Hello,

We sell rope access and tree-work hardware, mostly to trade dealers under their own labels. We need a rope grab ascender: a device that rides on a hanging rope beside the climber, slides up with them untouched, and locks when they fall or sit back on it. It must also come down again without leaving the rope, and there should be a way to make it stay where it is left.

It works on low-stretch kernmantle rope to EN 1891, 10 to 13 mm, and hangs from an EN 362 carabiner with a 10 to 12 mm bar. Users clip on partway up a rope, so it must go on without a free end. One hand should hold it open while the other lays the rope in. It must not come off the rope while the carabiner is clipped.

The user weighs up to 100 kg, and nothing may bend under that. It must survive one arrest of 6 kN, after which it is scrapped, and must not cut the rope's sheath. Dealers also ask for a 15 kN breaking load and for EN 353-2 and EN 12841, so tell us plainly if you fall short. Expect rain, grit and sweat.

Closed, it should stay within 120 x 80 x 30 mm and 270 g, because it hangs on a harness all day.

We plan 10,000 a year at a works cost of 16 euros, tooling apart. We have machining, welding, pressing and assembly in house, and regular suppliers for castings, forgings, mouldings, extrusions, turned parts, springs, heat treatment and finishes.

Regards,
Purchasing

## Design

**What the rope and the fall ask for**

A 100 kg user is 1 kN on the carabiner, and the arrest is 6 kN. A smooth clamp holds the rope by friction on two faces. At a friction of 0.2 the pinch must be 1 / (2 x 0.2) = 2.5 times the load, less whatever the rope gains by bending round the clamp. So the frame must carry a pinch well above the fall itself.

A toothed cam would need far less pinch, but toothed cams commonly tear the sheath at 4 to 6 kN, which is inside the arrest. I use smooth faces with a few shallow grooves across the rope.

**Why one lever is not enough**

The simplest clamp is a lever that the carabiner pulls, squeezing the rope against a fixed wall. With the ring 19 mm and the jaw 16 mm from the pivot, a 13 mm rope squeezed to about 8 mm gets a pinch of 16.3 / 10.1 = 1.6 times the load, from the arms square to the forces. At a friction of 0.2 that holds 2 x 0.2 x 1.6 = 0.64 of the load, so it slips. A ring arm near 33 mm would hold with a tenth in hand, but over the same 46 degree swing the ring would travel 26 mm. The slots would then be 41 mm long in a body that may be 80 mm wide.

So I put a rocking cam opposite the lever. The lever's tail pushes the rope against the cam's upper arm, the heel, and this turns the nose onto the rope against a fixed anvil. The carabiner hangs about 28 mm beside the rope, so the load tilts the body. The taut rope then presses the heel, and the pinch grows with the load. I estimate 2.2 times the load, with the rope wrapped about 95 degrees over heel and nose. On that basis it needs a friction of about 0.18, still to be tested.

**Getting onto the middle of a rope**

A closed body would have to be threaded from the end, so one side plate swings. The front plate turns 155.5 degrees on the cam's own pin, and its hook closes round the neck of a latch pin that also holds the anvil. The carabiner passes through both plates and the lever's ring, and so keeps the plate shut. A separate spring catch would add pieces and assembly time to a 16 euro product, and the carabiner is always there.

With the plate open, the cam turns back 66 degrees. That leaves at least 13.6 mm between nose and anvil for the 13 mm rope. The lifted lever turns a groove in its tail toward the rope for the same reason.

**Stacking it inside 30 mm**

The plates stand 14.5 mm apart at the rope. Toward the carabiner each steps in by 3.5 mm, leaving 7.5 mm for a 6.2 mm ring. The bar then crosses 15.5 mm of stack instead of 22.5 mm.

The whole thickness is 1.2 mm of rivet head, 3.5 of back plate, 14.5 of room, 4.5 of front plate, 0.2 of play and 2 of pin head: 25.9 mm.

**Plates that hold the pins together**

At 6 kN the pinch is about 6 x 2.2 = 13.2 kN, and each plate ties the two main pins with about 6.6 kN. In the 3.5 mm back plate an 8 mm rivet bears with 6,600 / (8 x 3.5) = 236 MPa. That is close to the yield of 6061-T6 and half that of 7075-T6, so both plates are 7075-T6, anodised against sweat and rain. A 3 mm steel back plate would add about 60 g and break the mass limit by itself.

The hook is the weakest place of the plates. Its mouth ends square to the line between the main pins, so their spreading pulls along it and cannot wedge it open. The anvil is 12 mm high in 14.5 mm of room, so a pad on the hook's inner face thickens it to 6.6 mm without making the grab thicker.

**Pins sized by bending**

The centre pin is a beam between plates 18.5 mm apart, loaded over the 14.2 mm of the cam. The moment is 13.2 x (18.5 / 4 - 14.2 / 8) = 37.6 Nm. A 9.88 mm shank sees 397 MPa, just under the 400 MPa proof stress of drawn stainless 304 bar. The rope's push on the heel comes on top, so the pin may bend in an arrest, after which the grab is scrapped. An 8 mm shank would see about 750 MPa.

The latch pin's neck carries 6.6 kN at 3.7 mm above the anvil, which is 341 MPa at 9 mm diameter. The head above it is bevelled underneath to lead the hook in.

**Following or staying put**

A light coil spring holds the cam on the rope with under 1 N, so the grab slides up freely. Lifting the carabiner lets it come down. To make it stay, a small turn-button lets a second, 1.5 mm wire spring press on a peg on the cam. The button clicks because that spring's legs lie on its flats in both settings.

**How each family is made**

At 10,000 a year dies pay for themselves, and milling these shapes from solid would not fit the cost.

- Plates: hot forged, with 3 degrees of draft outside and 5 in the slots. Rivet holes, pivot and hook seat are machined afterwards, because the fits depend on them.
- Cam, anvil and ring lever: investment cast in 420 stainless, hardened to 42 HRC. Grooves, pockets and spring rooms come with the casting; only bores are finished.
- Selector: investment cast in 304.
- Pins and posts: turned from bar, their tails riveted behind the back plate.
- Springs: coiled from 301 stainless wire.

The rope and the carabiner are the user's own.

**Putting it together**

1. Set the anvil on the back plate with its peg in the hole, and rivet the latch pin.
2. Lay in the lever spring, then the ring lever, and rivet the lever pin.
3. Rivet the selector on its post, then the park spring on the second post.
4. Stand the centre pin on its head and thread on the front plate, cam and cam spring. Set this group into the back plate and rivet it last.

**Check against the brief**

- Rope of 10 to 13 mm: missed at 13 mm. The cam opens to 13.6 mm at the nose and closes onto the anvil, but between the opened cam and the lifted tail only about 12.3 mm stays clear, and only about 11 mm at the tail's front edge, past which the rope is laid in. The tail's groove must be deeper and open to the front.
- Carabiner bar of 10 to 12 mm: met. Where ring and slots overlap, at least 12.6 mm stays clear.
- On the rope without a free end: met, as the front plate swings 155.5 degrees aside.
- Held on by the carabiner: to be tested. Its bar leaves the front plate a few degrees of swing, and the load must pull the hook home.
- One hand to hold it open: to be tested with gloves. Cam and lever each need under 1 N.
- Slides up, comes down, stays where left: to be tested.
- No bending under 100 kg: to be tested. The lever pin is the most stressed of the pins. Near the bottom the arms are 11.7 / 4.8, and if the rope still resists fully there, a 6 mm pin would see over 480 MPa, well above its proof stress of 400 MPa. So the pin is 7 mm, which brings this to about 480 x (6 / 7)^3 = 302 MPa. With the lever in mid-travel it sees about 220 MPa.
- One arrest of 6 kN: to be tested. I estimate that the hook starts to yield at 3.5 kN and breaks near 9 kN. The centre pin may bend too, and so may the lever pin: with 220 MPa at 1 kN in mid-travel, it reaches its proof stress near 400 / 220 = 1.8 kN, unless the lever sinks first and the carabiner comes to bear on the plates. At 6 kN it would see 6 x 220 = 1,320 MPa, so this pin must be thicker too, or the lever's travel changed so that the plates take the load in time. The test must show that the grab still locks with that pin bent.
- Locking without cutting the sheath: to be tested, on wet rope too. On slick rope the grip depends on the grooves.
- 15 kN breaking load: missed, at about 9 kN by estimate. The grab must not be marked or sold as meeting EN 353-2 or EN 12841. I kept the hook slim for size and mass, but 9 kN leaves too little in hand over a 6 kN fall. The hook must be made stronger, and with it the two main pins, their rivets and the back plate, all worked out for a pinch of 15 x 2.2 = 33 kN and, as the 2.2 is an estimate, tested with a pull to 15 kN; this may use up the 28 g still free.
- 120 x 80 x 30 mm: met as drawn, at 105 x 68 x 25.9 mm. The selector's thumb lever accounts for 5 mm of the length.
- 270 g: met as drawn, at 242 g. Mass and size must be checked again with the stronger parts.
- 16 euros: not costed. Forgings, castings and the missing catch serve it, but suppliers' prices and our assembly time must be added up before release.
- Rain, grit and sweat: stainless steel and anodising serve this, and dirt leaves through the open edges. To be tested.

The model that follows does not yet have the stronger parts and the deeper groove asked for above. Until it does, and has passed the tests above, wet rope and the 6 kN arrest included, it must not be released and nobody should hang from this grab.

design.py (build123d, millimetres) builds the pieces and their assembly, and ends with product, the parts list, where each made piece names the folder of its shop programs. Its other words: bodies: what moves as one, the first standing still; joins: how the copies of a body hold; joints: a tree, each at 0 in the pose drawn; holds_by: the pair that keeps a setting, or hand, or load; stops: copies that meet at the end of a range; springs: their two ends; order: each copy with the way it comes from, and how far; show: about six seconds of the product at work; stands: false if it is held, hung or bolted down; set: formed after fitting; bends: pressed aside as the other moves; carries: the load of its use; yearly: how many are made in a year; spec: the ratings, loads, sizes and flows of such a product.

FILE: design.py
"""Rope grab for 10 to 13 mm rope, lying on its back with the front plate swung open."""
from math import acos, atan2, cos, degrees, dist, hypot, radians, sin, sqrt, tan

from build123d import *


STANDING, HANGING = ((Align.CENTER, Align.CENTER, side) for side in (Align.MIN, Align.MAX))


def polar(r, angle, about=(0, 0)):
    return about[0] + r * cos(radians(angle)), about[1] + r * sin(radians(angle))


# Heights. The centre pin stands at x = y = 0, and the rivets' heads on z = 0.
RIVET_H, BACK_T, FRONT_T = 1.2, 3.5, 4.5
ROOM = 14.5  # between the plates, for EN 1891 rope of up to 13 mm
STEP, RAMP = 3.5, 25  # each plate steps toward the ring, at this slope
PLAY, FIT, HARD_FIT = 0.2, 0.1, 0.12  # end play, and what a pin is under its reamed bore: a soft one, a hardened one
EDGE = 0.6  # round on the castings
BACK_Z, FACE_Z = RIVET_H, RIVET_H + BACK_T
FLOOR_Z, FRONT_Z = FACE_Z + STEP, FACE_Z + ROOM
CAM_Z, HEAD_Z = FACE_Z + PLAY / 2, FRONT_Z + FRONT_T + PLAY

# Pins
LATCH_R, LATCH_WAY = 37.5, -31.5
CENTRE, LATCH_AT, LEVER_AT = (0, 0), polar(LATCH_R, LATCH_WAY), (36, 23.5)
CAM_BORE, ANVIL_BORE, HEAD_D, HEAD_T = 10, 8, 13, 2
FRONT_FIT = 0.05  # so close that the front plate can't rock past the latch pin's bevel
NECK_D, LEAD_IN = 9, 1  # latch pin under its head, whose bevel leads the front plate in
COLLAR_D, COLLAR_SINK_D = 11, 11.5  # its collar is countersunk flush in the anvil, under the hook
MOUTH = 0.3  # chamfer that leads a pin into its bore
LEVER_BORE, LEVER_HEAD_D, LEVER_HEAD_T, LEVER_SINK_D = 7, 8, 1.1, 8.6
SEAT_DEPTH, DRILL_POINT = 3.5, 118  # the lever pin's full shank stands so deep in the back plate
POST_BORE, POST_HEAD_D, POST_HEAD_T = 5, 8, 1.2
MAIN_RIVET, LEVER_RIVET, POST_RIVET = (8, 11), (6, 9), (3, 5)  # hole, and the head that is set behind it
RIVET_PLAY, RIVET_BEVEL = 0.1, 0.4  # what a tail is under its hole until it is set; edge of the set head

# Travel, in degrees from the pose as drawn
SHUT, WIDE_OPEN, CAM_OPEN, LIFT = 155.5, -34, 66, 46

# Back plate. Outlines are corners: x, y, radius.
BACK = [(-27.5, -8, 22), (-13, -24, 20), (12.5, -25.5, 160), (39.5, -28.5, 7), (47, -11, 15), (68.5, 0.5, 35),
        (73.5, 25.5, 18), (62, 43.5, 17), (28, 30.5, 30), (10.5, 29.5, 67), (-14, 37, 20),
        (-27.5, 21, 17)]  # the end under the front plate
BACK_FOOT = [(23.5, 70, 20), (23.5, 26, 20), (56, -55, 20), (110, -55, 20), (110, 70, 20)]  # where its ramp starts
DISH = [(20, -6, 3), (46, -6.5, 6), (65, 4, 26), (68, 25.5, 10), (59, 34, 12), (37.5, 30, 30), (20, 27, 3)]  # inside the rim
BACK_SLOT = [(47.5, 17, 5), (42, 13, 8), (39, 3, 6.5), (50.5, 0, 8.5), (62.5, 12, 23), (63, 28, 7), (48.5, 29.5, 7)]
RIM_H, RIM_SLOPE = 4, 30
PAD_D = 12  # fills the step behind the lever pin
STOP_D, STOP_H, STOP_R = 3, 2.2, 0.5  # forged stops for cam and selector
FORGED_R, BLEND_R, DRAFT, INNER_DRAFT = 0.8, 4, 3, 5

# Front plate, as it lies open. Its hook wraps the latch pin's neck and ends square to the line between the
# two main pins, so it ties them together and their spreading can't wedge it open.
HOOK_R, HOOK_WAY, HOOK_MOUTH = NECK_D / 2 + FIT, LATCH_WAY + SHUT, 10
HOOK_AT, NOTCH_R = polar(LATCH_R, HOOK_WAY), HOOK_R - 0.8  # the seat is milled out of a smaller, forged notch
NOTCH = polar(NOTCH_R * sqrt(2), HOOK_WAY + 45, HOOK_AT)
FRONT = [(-36.5, 29.5, 23), (-63, 27, 35), (-79, 1.5, 16), (-68, -13, 16), (-41, -16, 42), (-20, -27, 71), (-6, -39, 19),
         (7, -38.5, 9), (12.5, -32, 7), (6, -15.5, 30), (10.5, -0.5, 19), (9, 9, 23), (11.5, 21, 6), (-6, 31, 6),
         (*polar(-8.5, HOOK_WAY, NOTCH), 4), (*NOTCH, NOTCH_R), (*polar(5.2, HOOK_WAY - 85, NOTCH), 1.5), (-25.5, 38.5, 2)]
FRONT_FOOT = [(-24, 62, 16), (-110, 62, 16), (-110, -50, 16), (-75, -50, 16), (-32, -13.5, 16)]  # where its ramp starts
# The hook bears the pinch of an arrest, so a pad on the inner face thickens it toward the anvil
HOOK_PAD, HOOK_FOOT = 2.1, [(10, 55, 8), (-40, 105, 8), (-105, 40, 8), (-55, -10, 8)]  # height, and where its ramp starts
FRONT_SLOT = [(-66, -4.5, 6), (-55.5, -4, 6), (-49, 3.5, 11), (-38.5, 6.5, 7.5), (-39.5, 20, 6), (-55.5, 17, 25),
              (-64.5, 6.5, 10)]

# Cam, a rocker. The lever's tail presses the rope on its upper arm and starts the lock. The load then tilts the grab,
# and the rope, bent over the heel, shuts the nose with a force that grows with the load.
# Its outline runs round circles: x, y, radius (negative where it is hollow).
CAM_T = FRONT_Z - PLAY - CAM_Z
NOSE, HEEL = (19, -7.5, 4.1), (-16.5, 21, 4)
CAM = [NOSE, (20, 21, -20), (-15.5, -0.5, 20), HEEL, (-19.5, 2.5, -12), (*CENTRE, 7.5), (7.5, -19, -11)]  # hub
CAM_POCKET = [(10.5, -6, 1), (15, -7, 8), (20, -10, 1), (21, -7, 1.5), (12, 0, 1)]
HEEL_POCKET = [(*HEEL[:2], 1.8), (-6, 12, 2.2)]
CAM_SLEEVE_D, CAM_RELIEF = 13, 2.5  # the bore runs down through the spring's coil
FACE_WINDOW, BACK_WINDOW = (15, 90), (145, 230)  # where the coil's room is open
PEG_AT, PEG_R, PEG_H, LUG_R = polar(13, 239), 1.2, 10, 4  # the park spring presses on this peg
HEEL_FROM = 28  # beyond this radius the heel slopes under the front plate's step
# Shallow grooves for wet rope cross the nose and the anvil's toe, under a smooth lip
GRIP_R, GRIP_DEPTH, GRIP_PITCH, GRIP_WAY, GRIP_LIP = 1, 0.5, 2.6, 55, 2
CAM_GRIPS = [polar(NOSE[2] + GRIP_R - GRIP_DEPTH, GRIP_WAY - k * degrees(GRIP_PITCH / NOSE[2]), NOSE) for k in range(3)]
CAM_GRIPS += [polar(k * GRIP_PITCH, GRIP_WAY + 90, CAM_GRIPS[0]) for k in (1, 2)]
WEB_R, WEB_T = 15, 6  # low web behind the nose, as high as the peg's lug
POCKET_DEPTH, POCKET_R = 5.5, 0.8  # in cam and anvil

# Anvil, about the latch pin
ANVIL = [(-14, -5.5, 1), (1.5, -9, 8.5), (9.5, -3.5, 7.5), (7, 5.5, 5), (0.5, 8, 3.5), (2, 13.5, 3), (10, 15.5, 1),
         (5.7, 22.5, 1.5), (-1, 20.5, 6), (-6.5, 22, 1.5), (-8.5, 17, 12), (-9.5, 3, 29)]
ANVIL_POCKET = [(-6.5, 3.5, 1.5), (-1, 7.5, 1.5), (-2, 12, 5.5), (1.5, 17.5, 1.5), (-6, 18.5, 2.5)]
SPUR = [(0, 24), (4, 13), (14, 13), (14, 24)]  # lies low, under the front plate's step
ANVIL_T, SPUR_T = 12, 10
ANVIL_GRIPS = [polar(k * GRIP_PITCH, 69, (-12.6, -1.7)) for k in range(3)]
RAMP_GAP = 1.5  # between the anvil and the foot of the back plate's ramp
KEY_AT, KEY_HOLE, KEY_H = (-3.5, 15.5), 6, 3.3  # close peg that keys it to the back plate

# Ring lever, about its pin. Its sleeve stands on the back plate's floor, and holds the ring clear of it.
LEVER_T, TAIL_T, LEVER_GAP, LEVER_PLAY = 6.2, 11, 0.6, 0.3
LEVER_SLEEVE_D, LEVER_RELIEF = 9.6, 2.6  # the bore runs down through the spring's coil
RING_AT, RING_D, RING_BORE = polar(19, -52), 23, 15  # takes an EN 362 carabiner with a bar of 10 to 12 mm
TAIL = (-15.5, -4.8, 4.9)
LEVER = [TAIL, (-8, -16.1, -8), (*RING_AT, RING_D / 2), (10.3, 1, -4.3), (0, 0, 5.6), (-9.5, 8.8, -7.2)]
FLARE_WAY, FLARE_FROM, FLARE_TO = 160, 6.5, 12.5  # the tail thickens along this direction
# 13 mm rope runs through a groove in the side of the lifted tail; the tail's end, which presses the rope, is full
GROOVE_R, GROOVE_DEPTH, GROOVE_WAY, GROOVE_EDGE = 6.5, 2, 121, 0.4
BEAD_AT, BEAD_R, BEAD_Z = polar(11, 67, RING_AT), 2, 4.1  # round nub on the ring's rim

# Ejector marks of the wax dies
MARK_D, MARK_DEPTH = 2.2, 0.25
LEVER_MARKS = [(-6, 0.3), (-4.6, -5), (5.6, -3.5), (21.3, -16), (4, -21.2)]
TAIL_MARK, SPUR_MARK, ANVIL_MARKS = (-18.3, -4.8), (6.7, 17.2), [(-5.3, 20.1), (-11.3, -3.5)]

# Selector, a turn-button between the legs of the park spring, which click onto its flats. As drawn it is set to run:
# its high end holds the upper leg off the cam's peg. Turned to park, it lets that leg press the cam onto the rope
SELECTOR_AT, SELECTOR_WAY, SELECTOR_T, LOW, HIGH = (-21, 1), -32, 9.4, 4, 6  # flats, from its post
SELECTOR = [(LOW, HIGH, 2), (-LOW, HIGH, 2), (-LOW, -4, 5), (-8, -10, 1.5), (-4, -12.5, 1.5), (LOW, -5, 2)]

# Torsion springs: wire, mean radius, whole turns, hand (1 is left), degrees of preload, and the lower and upper leg:
# heading, length, and how far the end is turned up or down. The ends that point down stand in holes of the back plate.
LEVER_SPRING = dict(wire=0.6, r=5.4, turns=3, hand=1, preload=35, lower=(305, 7, 2), upper=(16, 19, -5),
                    toe=(-17, 4))
CAM_SPRING = dict(wire=0.6, r=7.5, turns=2, hand=1, preload=45, lower=(290, 2.5, -3.3), upper=(275, 10, 0))
PARK_SPRING = dict(wire=1.5, r=3.5, turns=4, hand=-1, preload=28, lower=(-90, 11.5, 0), upper=(0, 18.5, 0))
COIL_GAP, COIL_ROOM, WIRE_BEND_R, WIRE_HOLE, RELIEF_R = 0.05, 0.8, 1, 1, 0.4
LEG_SLOT, LEG_WINDOW = 2.5, (-25, 45, 100, 170)  # behind the lever: room for the short leg, and the hub's open side

# The park spring's post stands where both legs lie flat on the selector, which they do again after the turn to park.
ALONG, ACROSS = (flat + PARK_SPRING["wire"] / 2 + PARK_SPRING["r"] for flat in (LOW, HIGH))
PARK_AT = polar(ACROSS, SELECTOR_WAY + 90, polar(-ALONG, SELECTOR_WAY, SELECTOR_AT))
PARK = round(2 * degrees(atan2(ALONG, ACROSS)))
SELECTOR_STOP = polar((LOW + STOP_D / 2) / cos(radians(PARK / 2)), SELECTOR_WAY + PARK / 2, SELECTOR_AT)
NOSE_WAY = degrees(atan2(NOSE[1], NOSE[0])) - CAM_OPEN
CAM_STOP = polar(NOSE[2] + STOP_D / 2, NOSE_WAY - 90, polar(hypot(*NOSE[:2]), NOSE_WAY))

# Each pin: rivet, steps (diameter, starting height), top, bevel of the head, and the rise of a conical shoulder.
# The latch pin's collar clamps the anvil; the others stand on a shoulder.
LEVER_Z, SEAT_Z, POST_TOP = FLOOR_Z + LEVER_GAP, FLOOR_Z - SEAT_DEPTH, FACE_Z + SELECTOR_T + PLAY
SEAT_D, LEVER_TOP = LEVER_BORE - FIT, LEVER_Z + LEVER_T
SEAT_CONE = (SEAT_D - LEVER_RIVET[0]) / 2 / tan(radians(DRILL_POINT / 2))
ANVIL_TOP, COLLAR_CONE, COLLAR_RIM = FACE_Z + ANVIL_T, (COLLAR_D - ANVIL_BORE) / 2, (COLLAR_SINK_D - COLLAR_D) / 2
CENTRE_PIN = (MAIN_RIVET, [(CAM_BORE - HARD_FIT, FACE_Z), (CAM_BORE - FRONT_FIT, FRONT_Z), (HEAD_D, HEAD_Z)], HEAD_Z + HEAD_T, 0.3, 0)
LATCH_PIN = (MAIN_RIVET, [(COLLAR_D, ANVIL_TOP - COLLAR_RIM), (NECK_D, ANVIL_TOP), (HEAD_D, HEAD_Z)], HEAD_Z + HEAD_T, 0.8, COLLAR_CONE)
LEVER_PIN = (LEVER_RIVET, [(LEVER_BORE - HARD_FIT, SEAT_Z), (LEVER_HEAD_D, LEVER_TOP - LEVER_HEAD_T)], LEVER_TOP, 0.2, SEAT_CONE)
POST = (POST_RIVET, [(POST_BORE - FIT, FACE_Z), (POST_HEAD_D, POST_TOP)], POST_TOP + POST_HEAD_T, 0.3, 0)
LEVER_SPRING_AT, CAM_SPRING_AT, PARK_SPRING_AT = (
    Vector(*at, z + FIT + spring["wire"] / 2)
    for at, z, spring in ((LEVER_AT, FLOOR_Z, LEVER_SPRING), (CENTRE, FACE_Z, CAM_SPRING), (PARK_AT, FACE_Z, PARK_SPRING)))


def coil(spring):
    """Degrees and pitch of a spring's coil, and the height of its upper leg over the lower."""
    angle = 360 * spring["turns"] + spring["hand"] * (spring["lower"][0] - 180 - spring["upper"][0]) % 360
    pitch = spring["wire"] + COIL_GAP
    return angle, pitch, pitch * angle / 360


def along_leg(spring, side, length, aside=0):
    """A point in plan on a spring's "lower" or "upper" leg, moved outward by aside."""
    heading = spring[side][0]
    return polar(length, heading, polar(spring["r"] + aside, heading + spring["hand"] * (90 if side == "upper" else -90)))


def leg(spring, side):
    """The corners of a leg, from the coil to its end."""
    heading, length, end = spring[side]
    plan = [along_leg(spring, side, 0), along_leg(spring, side, length)]
    if side == "upper" and "toe" in spring:
        plan.append(polar(spring["toe"][1], heading + spring["toe"][0], plan[-1]))
    z = coil(spring)[2] if side == "upper" else 0
    return [Vector(*p, z) for p in plan] + ([Vector(*plan[-1], z + end)] if end else [])


LEVER_ANCHOR, CAM_ANCHOR = LEVER_SPRING_AT + leg(LEVER_SPRING, "upper")[-1], CAM_SPRING_AT + leg(CAM_SPRING, "lower")[-1]
# Holes through the back plate: place, height of the back face, thickness there, diameter
HOLES = [(at, BACK_Z, BACK_T, d) for at, d in (
    (CENTRE, MAIN_RIVET[0]), (LATCH_AT, MAIN_RIVET[0]), ((LATCH_AT[0] + KEY_AT[0], LATCH_AT[1] + KEY_AT[1]), KEY_HOLE),
    (SELECTOR_AT, POST_RIVET[0]), (PARK_AT, POST_RIVET[0]), ((CAM_ANCHOR.X, CAM_ANCHOR.Y), WIRE_HOLE))]
HOLES += [(LEVER_AT, BACK_Z, BACK_T + STEP, LEVER_RIVET[0]), ((LEVER_ANCHOR.X, LEVER_ANCHOR.Y), BACK_Z + STEP, BACK_T + RIM_H, WIRE_HOLE)]


def belt(circles):
    """The face inside tangents drawn anticlockwise from circle to circle."""
    ways = [degrees(atan2(b[1] - a[1], b[0] - a[0]) - acos((a[2] - b[2]) / dist(a[:2], b[:2])))
            for a, b in zip(circles, circles[1:] + circles[:1])]
    with BuildSketch() as sketch:
        with BuildLine():
            for i, (x, y, r) in enumerate(circles):
                last, way, after = ways[i - 1], ways[i], circles[(i + 1) % len(circles)]
                turn = (way - last) % 360 - 360 * (r < 0)
                ThreePointArc([polar(r, last + turn * f, (x, y)) for f in (0, 0.5, 1)])
                Line(polar(r, way, (x, y)), polar(after[2], way, after))
        make_face()
    return sketch.face()


def outline(corners, grow=0):
    """The face inside rounded corners, listed anticlockwise, grown all round by grow."""
    circles = []
    for i, (x, y, r) in enumerate(corners):
        before, here, after = (Vector(corners[k % len(corners)][:2]) for k in (i - 1, i, i + 1))
        u, v = (before - here).normalized(), (after - here).normalized()
        centre = here + (u + v) * r / u.cross(v).length
        circles.append((centre.X, centre.Y, grow + (r if v.cross(u).Z > 0 else -r)))
    return belt(circles)


def plug(face, z, height, angle):
    """A drafted solid that rises from the face at height z (or hangs from it), narrowing by angle."""
    prism = Solid.extrude(face, (0, 0, abs(height)))
    solid = prism.draft(prism.faces().filter_by(Plane.XY, reverse=True), Plane.XY, angle)
    return Pos(0, 0, z) * (solid if height > 0 else solid.mirror(Plane.XY))


def stepped(foot, z, rise, foot_r=BLEND_R, top_r=BLEND_R, grow=0):
    """All that lies under a face at height z which ramps by rise inside the foot line."""
    with BuildPart() as ground:
        with Locations((0, 0, z)):
            Box(300, 300, 30, align=HANGING)
        add(plug(outline(foot, grow), z, rise, 90 - RAMP), mode=Mode.ADD if rise > 0 else Mode.SUBTRACT)
        fillet(level(ground, z).inner_wires()[0].edges(), foot_r)
        fillet(level(ground, z + rise).edges(), top_r)
    return ground.part


def level(part, z):
    """The largest flat face at height z."""
    return part.faces().filter_by(Plane.XY).filter_by_position(Axis.Z, z - 0.01, z + 0.01).sort_by(SortBy.AREA)[-1]


def creases(part, least=10, most=180):
    """Edges at which the faces meet at an angle."""
    sides = {}
    for face in part.faces():
        for edge in face.edges():
            sides.setdefault(edge, []).append(face.normal_at(edge @ 0.5))
    return ShapeList(e for e, n in sides.items() if len(n) == 2 and least < n[0].get_angle(n[1]) <= most)


def pocket(face, z, floor, r=POCKET_R):
    """A cast pocket from height z to its rounded floor."""
    with BuildPart() as room:
        with BuildSketch(Plane.XY.offset(z)):
            add(face)
        extrude(amount=floor - z)
        fillet(level(room, floor).edges(), r)
    return room.part


def marks(places, z):
    with BuildPart() as discs:
        with Locations([(*p, z) for p in places]):
            Cylinder(MARK_D / 2, 2 * MARK_DEPTH)
    return discs.part


def disc(at, d):
    with BuildSketch() as sketch:
        with Locations(at):
            Circle(d / 2)
    return sketch.face()


def make_back_plate(drilled=True):
    rim_z = FLOOR_Z + RIM_H
    with BuildPart() as dish:
        add(plug(outline(DISH), FLOOR_Z, RIM_H + 1, -RIM_SLOPE))
        fillet(level(dish, FLOOR_Z).edges(), 2 * FORGED_R)
    with BuildPart() as plate:
        # Drafted body, stepped up at the carabiner end
        add(plug(outline(BACK), BACK_Z, rim_z, DRAFT))
        add(stepped(BACK_FOOT, FACE_Z, STEP + RIM_H), mode=Mode.INTERSECT)
        add(stepped(BACK_FOOT, BACK_Z, STEP), mode=Mode.SUBTRACT)
        fillet(creases(plate.part), FORGED_R)
        # The dish leaves the rim standing round the slot
        add(dish.part, mode=Mode.SUBTRACT)
        fillet(creases(plate.part), FORGED_R)
        add(plug(outline(BACK_SLOT), BACK_Z + STEP - 1, rim_z, -INNER_DRAFT), mode=Mode.SUBTRACT)
        fillet(creases(plate.part), FORGED_R)
        # Pad behind the lever pin, and the two stops
        add(plug(disc(LEVER_AT, PAD_D), BACK_Z + STEP + 1, -STEP - 1, DRAFT))
        fillet(creases(plate.part), FORGED_R)
        add([plug(disc(at, STOP_D), FACE_Z, STOP_H, DRAFT) for at in (CAM_STOP, SELECTOR_STOP)])
        fillet(creases(plate.part), STOP_R)
        if drilled:
            for at, *_, d in HOLES:
                with Locations(at):
                    Hole(d / 2)
            # Seat for the lever pin's shank
            with Locations((*LEVER_AT, SEAT_Z)):
                Cylinder(SEAT_D / 2, SEAT_DEPTH, align=STANDING, mode=Mode.SUBTRACT)
                Cone(LEVER_RIVET[0] / 2, SEAT_D / 2, SEAT_CONE, align=HANGING, mode=Mode.SUBTRACT)
    return plate.part


def make_front_plate(machined=True):
    with BuildPart() as plate:
        # Drafted body, stepped down at the carabiner end, where the hook's pad blends into the step
        add(plug(outline(FRONT, STEP * tan(radians(DRAFT))), -STEP, STEP + FRONT_T, DRAFT))
        add(stepped(FRONT_FOOT, FRONT_T, -STEP), mode=Mode.INTERSECT)
        add(stepped(FRONT_FOOT, 0, -STEP) & stepped(HOOK_FOOT, 0, -HOOK_PAD), mode=Mode.SUBTRACT)
        fillet(creases(plate.part, most=2 * RAMP), BLEND_R)
        add(plug(outline(FRONT_SLOT), -STEP, STEP + FRONT_T, -INNER_DRAFT), mode=Mode.SUBTRACT)
        fillet(creases(plate.part), FORGED_R)
        if machined:
            with BuildSketch():
                with Locations(polar(HOOK_MOUTH / 2, HOOK_WAY - 90, HOOK_AT)):
                    SlotCenterToCenter(HOOK_MOUTH, 2 * HOOK_R, rotation=HOOK_WAY - 90)
            extrude(amount=FRONT_T, both=True, mode=Mode.SUBTRACT)
            with Locations((0, 0, FRONT_T)):
                CounterSinkHole(CAM_BORE / 2, CAM_BORE / 2 + MOUTH, counter_sink_angle=90)
    return plate.part


def grips(places, height):
    """The room of the grooves in a rope face of that height."""
    with BuildPart() as grooves:
        with BuildSketch():
            with Locations(places):
                Circle(GRIP_R)
        extrude(amount=height - GRIP_LIP)
    return grooves.part

def make_cam(drilled=True):
    spring = CAM_SPRING
    wall = [along_leg(spring, "upper", length, spring["wire"] / 2) for length in (0, 2 * WEB_R)]
    with BuildPart() as web:
        with BuildSketch():
            Circle(WEB_R)
            Polygon(wall[0], wall[1], NOSE[:2], align=None, mode=Mode.INTERSECT)
        extrude(amount=WEB_T)
    with BuildPart() as cam:
        with BuildSketch():
            add(belt(CAM))
        extrude(amount=CAM_T)
        Cone(HEEL_FROM + CAM_T / tan(radians(RAMP)), HEEL_FROM, CAM_T, align=STANDING, mode=Mode.INTERSECT)
        fillet(creases(cam.part), EDGE)
        add(web.part)
        with BuildSketch():
            add(belt([(*CENTRE, LUG_R), (*PEG_AT, PEG_R)]))
        extrude(amount=WEB_T)
        with Locations(PEG_AT):
            Cylinder(PEG_R, PEG_H, align=STANDING)
        add(grips(CAM_GRIPS, CAM_T), mode=Mode.SUBTRACT)
        # Pockets in both faces
        for face in (outline(CAM_POCKET), belt(HEEL_POCKET)):
            add([pocket(face, CAM_T, CAM_T - POCKET_DEPTH), pocket(face, 0, POCKET_DEPTH)], mode=Mode.SUBTRACT)
        # Room for the spring, whose upper leg bears on the end of the web
        with BuildSketch(mode=Mode.PRIVATE) as room:
            Circle(spring["r"] + spring["wire"] / 2 + COIL_ROOM)
            Polygon(CENTRE, *[polar(WEB_R, way) for way in FACE_WINDOW], align=None)
            Polygon(CENTRE, *[polar(2 * WEB_R, way) for way in BACK_WINDOW], *wall[::-1], align=None)
            Circle(CAM_SLEEVE_D / 2, mode=Mode.SUBTRACT)
        add(pocket(room.face(), 0, CAM_RELIEF, RELIEF_R), mode=Mode.SUBTRACT)
        if drilled:
            with Locations((0, 0, CAM_T)):
                CounterSinkHole(CAM_BORE / 2, CAM_BORE / 2 + MOUTH, counter_sink_angle=90)
    return cam.part

def make_anvil(drilled=True):
    with BuildPart() as anvil:
        with BuildSketch():
            add(outline(ANVIL))
        extrude(amount=ANVIL_T)
        fillet(creases(anvil.part), EDGE)
        with BuildSketch(Plane.XY.offset(SPUR_T)):
            Polygon(*SPUR, align=None)
        extrude(amount=ANVIL_T, mode=Mode.SUBTRACT)
        # The spur clears the back plate's ramp
        add(Pos(-LATCH_AT[0], -LATCH_AT[1]) * stepped(BACK_FOOT, -1, 2 * STEP, grow=RAMP_GAP + 1 / tan(radians(RAMP))), mode=Mode.SUBTRACT)
        add(pocket(outline(ANVIL_POCKET), ANVIL_T, ANVIL_T - POCKET_DEPTH), mode=Mode.SUBTRACT)
        add([marks(ANVIL_MARKS, ANVIL_T), marks([SPUR_MARK], SPUR_T)], mode=Mode.SUBTRACT)
        add(grips(ANVIL_GRIPS, ANVIL_T), mode=Mode.SUBTRACT)
        with Locations(KEY_AT):
            Cylinder((KEY_HOLE - FIT) / 2, KEY_H, align=HANGING)
        chamfer(level(anvil, -KEY_H).edges(), EDGE)
        if drilled:
            with Locations((0, 0, ANVIL_T)):
                CounterSinkHole(ANVIL_BORE / 2, COLLAR_SINK_D / 2, counter_sink_angle=90)
    return anvil.part


def rope_room():
    """The groove in the lever's tail, and the open side before it."""
    floor, outward = polar(TAIL[2] - GROOVE_DEPTH, GROOVE_WAY, TAIL), 60
    with BuildPart() as room:
        with BuildSketch(Plane((*floor, LEVER_T / 2), x_dir=(*polar(1, GROOVE_WAY), 0), z_dir=(*polar(1, GROOVE_WAY + 90), 0))):
            SlotOverall(outward, 2 * GROOVE_R, align=(Align.MIN, Align.CENTER))
        extrude(amount=outward, both=True)
    return room.part


def make_lever(bore=LEVER_BORE):
    spring, half = LEVER_SPRING, LEVER_T / 2
    with BuildPart() as lever:
        with BuildSketch():
            add(belt(LEVER))
            with Locations(RING_AT):
                Circle(RING_BORE / 2, mode=Mode.SUBTRACT)
        extrude(amount=TAIL_T, both=True)
        # Side view: a flat ring, and a tail that thickens both ways
        with BuildSketch(Plane((0, 0, half), x_dir=(*polar(1, FLARE_WAY), 0), z_dir=(*polar(1, FLARE_WAY - 90), 0))) as side:
            top = [(-40, half), (FLARE_FROM, half), (FLARE_TO, TAIL_T / 2), (40, TAIL_T / 2)]
            Polygon(*[(u, -v) for u, v in top], *top[::-1], align=None)
            fillet(side.vertices().filter_by_position(Axis.X, FLARE_FROM, FLARE_FROM), 2 * EDGE)
            fillet(side.vertices().filter_by_position(Axis.X, FLARE_TO, FLARE_TO), BLEND_R)
        extrude(amount=40, both=True, mode=Mode.INTERSECT)
        fillet(creases(lever.part), EDGE)
        add(rope_room(), mode=Mode.SUBTRACT)
        fillet(creases(lever.part), GROOVE_EDGE)
        with Locations((*BEAD_AT, BEAD_Z)):
            Sphere(BEAD_R)
        add([marks(LEVER_MARKS, LEVER_T), marks([TAIL_MARK], half + TAIL_T / 2)], mode=Mode.SUBTRACT)
        # Room for the spring: coil, short leg, and the sweep of the long leg
        with BuildSketch(mode=Mode.PRIVATE) as room:
            Circle(spring["r"] + spring["wire"] / 2 + COIL_ROOM)
            reach, wall, back = spring["lower"][1] + COIL_ROOM, spring["wire"] / 2, -LEG_SLOT
            Polygon(*[along_leg(spring, "lower", *p) for p in ((0, wall), (reach, wall), (reach, back), (0, back))], align=None)
            Polygon((0, 0), *[polar(2 * spring["r"], way) for way in LEG_WINDOW], align=None)
        add(pocket(room.face(), -TAIL_T, LEVER_RELIEF, RELIEF_R), mode=Mode.SUBTRACT)
        with Locations((0, 0, LEVER_RELIEF)):
            Cylinder(LEVER_SLEEVE_D / 2, LEVER_RELIEF + LEVER_GAP, align=HANGING)
        with Locations((0, 0, LEVER_T)):
            CounterBoreHole(bore / 2, LEVER_SINK_D / 2, LEVER_HEAD_T + LEVER_PLAY)
    return lever.part


def tail_length(rivet, shoulder_z):
    """How far the unset tail stands out of the plate: the metal that swells it tight in its hole and forms the head."""
    hole, head = rivet
    tail = hole - RIVET_PLAY
    return round((head ** 2 * RIVET_H - 2 * head * RIVET_BEVEL ** 2 + (hole ** 2 - tail ** 2) * (shoulder_z - BACK_Z)) / tail ** 2, 2)


def pin(rivet, steps, top, bevel, cone, riveted):
    """A stepped pin whose tail is riveted behind the back plate."""
    if riveted:
        r, head_r = rivet[0] / 2, rivet[1] / 2
        points = [(0, 0), (head_r - RIVET_BEVEL, 0), (head_r, RIVET_BEVEL), (head_r, BACK_Z), (r, BACK_Z)]
    else:
        r, tip = (rivet[0] - RIVET_PLAY) / 2, BACK_Z - tail_length(rivet, steps[0][1])
        points = [(0, tip), (r, tip)]
    for d, z in steps:
        above = [(d / 2 - LEAD_IN, z), (d / 2, z + LEAD_IN)] if 2 * r == NECK_D else [(d / 2, z)]
        points += [(r, z - cone), *above]
        r, cone = d / 2, 0
    with BuildPart() as part:
        with BuildSketch(Plane.XZ):
            Polygon(*points, (r, top - bevel), (r - bevel, top), (0, top), align=None)
        revolve(axis=Axis.Z)
    return part.part


def make_centre_pin(riveted=True):
    return pin(*CENTRE_PIN, riveted)


def make_latch_pin(riveted=True):
    return pin(*LATCH_PIN, riveted)


def make_lever_pin(riveted=True):
    return pin(*LEVER_PIN, riveted)


def make_post(riveted=True):
    return pin(*POST, riveted)


def torsion_spring(spring):
    _, pitch, height = coil(spring)
    lower = leg(spring, "lower")
    with BuildPart() as part:
        with BuildLine() as path:
            for corners in (lower, leg(spring, "upper")):
                FilletPolyline(corners, radius=WIRE_BEND_R) if corners[2:] else Line(corners)
            helix = Edge.make_helix(pitch, height, spring["r"], lefthand=spring["hand"] > 0)
            add(Rot(0, 0, spring["lower"][0] - 90 * spring["hand"]) * helix)
        with BuildSketch(Plane(lower[-1], z_dir=lower[-2] - lower[-1])):
            Circle(spring["wire"] / 2)
        sweep(path=path.wire())
    return part.part


def make_lever_spring():
    return torsion_spring(LEVER_SPRING)


def make_cam_spring():
    return torsion_spring(CAM_SPRING)


def make_park_spring():
    return torsion_spring(PARK_SPRING)


def make_selector(drilled=True):
    with BuildPart() as selector:
        with BuildSketch():
            add(outline(SELECTOR))
        extrude(amount=SELECTOR_T)
        fillet(creases(selector.part), EDGE)
        if drilled:
            with Locations((0, 0, SELECTOR_T)):
                CounterSinkHole(POST_BORE / 2, POST_BORE / 2 + MOUTH, counter_sink_angle=90)
    return selector.part


if __name__ == "__main__":
    assembly = Compound(children=[
        Location((0, 0, 0)) * make_back_plate(),  # Back plate-1
        Location((*CENTRE, FRONT_Z)) * make_front_plate(),  # Front plate-1
        Location((*CENTRE, CAM_Z)) * make_cam(),  # Cam-1
        Location((*LATCH_AT, FACE_Z)) * make_anvil(),  # Anvil-1
        Location((*LEVER_AT, LEVER_Z)) * make_lever(),  # Ring lever-1
        Location((*CENTRE, 0)) * make_centre_pin(),  # Centre pin-1
        Location((*LATCH_AT, 0)) * make_latch_pin(),  # Latch pin-1
        Location((*LEVER_AT, 0)) * make_lever_pin(),  # Lever pin-1
        Location(LEVER_SPRING_AT) * make_lever_spring(),  # Lever spring-1
        Location(CAM_SPRING_AT) * make_cam_spring(),  # Cam spring-1
        Location(PARK_SPRING_AT, SELECTOR_WAY) * make_park_spring(),  # Park spring-1
        Location((*SELECTOR_AT, FACE_Z), SELECTOR_WAY) * make_selector(),  # Selector-1
        Location((*SELECTOR_AT, 0)) * make_post(),  # Post-1
        Location((*PARK_AT, 0)) * make_post(),  # Post-2
    ])

RATED_N = 1000  # a user of 100 kg
ON_ROPE, LOCKED = 57, 39  # where the cam stands on 11 mm rope, running and under load
UP, DOWN = [0, 0, 1], [0, 0, -1]
# The pins are of bright drawn bar, with a proof stress of 400 MPa or more
STAINLESS = {"material": "stainless steel 304", "finish": "stainless steel"}
CASTING = {"material": "stainless steel 420", "finish": "stainless steel"}  # cast grade CA40, hardened and tempered
WIRE = {"material": "stainless spring steel 301", "finish": "stainless steel", "flexible": True}
product = {
    "name": "Rope grab for 10 to 13 mm rope",
    "yearly": 10000,
    "pieces": {
        "Back plate": {"folder": "back_plate", "material": "aluminium 7075-T6", "finish": "#f08a10 anodised aluminium"},
        "Front plate": {"folder": "front_plate", "material": "aluminium 7075-T6", "finish": "#3c3c3e anodised aluminium"},
        "Cam": {"folder": "cam", **CASTING},
        "Anvil": {"folder": "anvil", **CASTING},
        "Ring lever": {"folder": "ring_lever", **CASTING},
        "Centre pin": {"folder": "centre_pin", **STAINLESS, "set": True},
        "Latch pin": {"folder": "latch_pin", **STAINLESS, "set": True},
        "Lever pin": {"folder": "lever_pin", **STAINLESS, "set": True},
        "Post": {"folder": "post", **STAINLESS, "set": True},
        "Lever spring": {"folder": "lever_spring", **WIRE},
        "Cam spring": {"folder": "cam_spring", **WIRE},
        "Park spring": {"folder": "park_spring", **WIRE},
        "Selector": {"folder": "selector", **STAINLESS},
    },
    "bodies": {"frame": ["Back plate-1"], "cover": ["Front plate-1"], "cam": ["Cam-1"], "lever": ["Ring lever-1"],
               "selector": ["Selector-1"]},
    "joins": [[copy, "Back plate-1", "stake"] for copy in ("Centre pin-1", "Latch pin-1", "Lever pin-1", "Post-1", "Post-2")],
    # The ranges of cam and lever are those without rope or carabiner
    "joints": [
        # A carabiner leaves the front plate a few degrees of swing, and under load pulls its hook home
        {"name": "shut", "type": "hinge", "on": "frame", "moves": "cover", "at": [*CENTRE, FRONT_Z], "axis": DOWN,
         "range": [WIDE_OPEN, SHUT], "holds_by": "hand"},
        {"name": "open cam", "type": "hinge", "on": "frame", "moves": "cam", "at": [*CENTRE, CAM_Z], "axis": DOWN,
         "range": [0, CAM_OPEN]},
        {"name": "lift", "type": "hinge", "on": "frame", "moves": "lever", "at": [*LEVER_AT, LEVER_Z], "axis": UP,
         "range": [0, LIFT]},
        {"name": "park", "type": "hinge", "on": "frame", "moves": "selector", "at": [*SELECTOR_AT, FACE_Z], "axis": UP,
         "range": [0, PARK], "holds_by": ["Park spring-1", "Selector-1"]},
    ],
    "stops": [
        {"joint": "shut", "at": SHUT, "between": ["Front plate-1", "Latch pin-1"]},
        {"joint": "shut", "at": WIDE_OPEN, "between": ["Front plate-1", "Latch pin-1"]},
        {"joint": "open cam", "at": 0, "between": ["Cam-1", "Anvil-1"]},
        {"joint": "open cam", "at": CAM_OPEN, "between": ["Cam-1", "Back plate-1"]},
        {"joint": "lift", "at": 0, "between": ["Ring lever-1", "Anvil-1"]},
        {"joint": "lift", "at": LIFT, "between": ["Ring lever-1", "Back plate-1"]},
        {"joint": "park", "at": 0, "between": ["Selector-1", "Back plate-1"]},
        {"joint": "park", "at": PARK, "between": ["Selector-1", "Back plate-1"]},
    ],
    "springs": [
        {"copy": "Lever spring-1", "from": ["lever", LEVER_SPRING_AT + leg(LEVER_SPRING, "lower")[-1]], "to": ["frame", LEVER_ANCHOR]},
        {"copy": "Cam spring-1", "from": ["frame", CAM_ANCHOR], "to": ["cam", CAM_SPRING_AT + leg(CAM_SPRING, "upper")[-1]]},
    ],
    "bends": [["Park spring-1", "Selector-1"], ["Park spring-1", "Cam-1"]],
    # Each spring is wound into place by hand, and each pin is riveted as it goes in
    "order": [{"put": ["Back plate-1"]}] + [
        {"put": [copy], "from": UP, "travel": 30}
        for copy in ("Anvil-1", "Latch pin-1", "Lever spring-1", "Ring lever-1", "Lever pin-1", "Selector-1", "Post-1",
                     "Park spring-1", "Post-2")] + [
        # The centre pin stands on its head while plate, cam and spring are threaded on, and then pilots them
        {"group": "pivot", "steps": [{"put": ["Centre pin-1"]}] + [
            {"put": [copy], "from": DOWN, "travel": 30} for copy in ("Front plate-1", "Cam-1", "Cam spring-1")]},
        {"put": ["@pivot"], "from": UP, "travel": 30}],
    # In use it is shut: the carabiner bears on the ring and both plates, and the rope holds cam and anvil
    "carries": [{"on": ["Ring lever-1"], "newtons": RATED_N, "way": [0, -1, 0]}],
    "stands": False,  # in use it hangs on the rope
    "spec": {"size": [148, 78, 26], "grams": 242,
             "loads": [{"on": "Ring lever-1", "newtons": RATED_N, "way": [0, -1, 0],
                        "at": [LEVER_AT[0] + RING_AT[0], LEVER_AT[1] + RING_AT[1] - RING_BORE / 2, LEVER_Z + LEVER_T / 2]}]},
    "show": [
        {"move": {"open cam": CAM_OPEN, "lift": LIFT}, "seconds": 1},
        {"move": {"shut": SHUT, "open cam": ON_ROPE}, "seconds": 1.4},
        {"move": {"lift": 0, "open cam": LOCKED}, "seconds": 0.6},
        {"move": {"lift": LIFT, "open cam": ON_ROPE, "park": PARK}, "seconds": 0.8},
        {"move": {"lift": 0, "open cam": LOCKED}, "seconds": 0.6},
        {"move": {"shut": 0, "open cam": 0, "park": 0}, "seconds": 1.6},
    ],
}
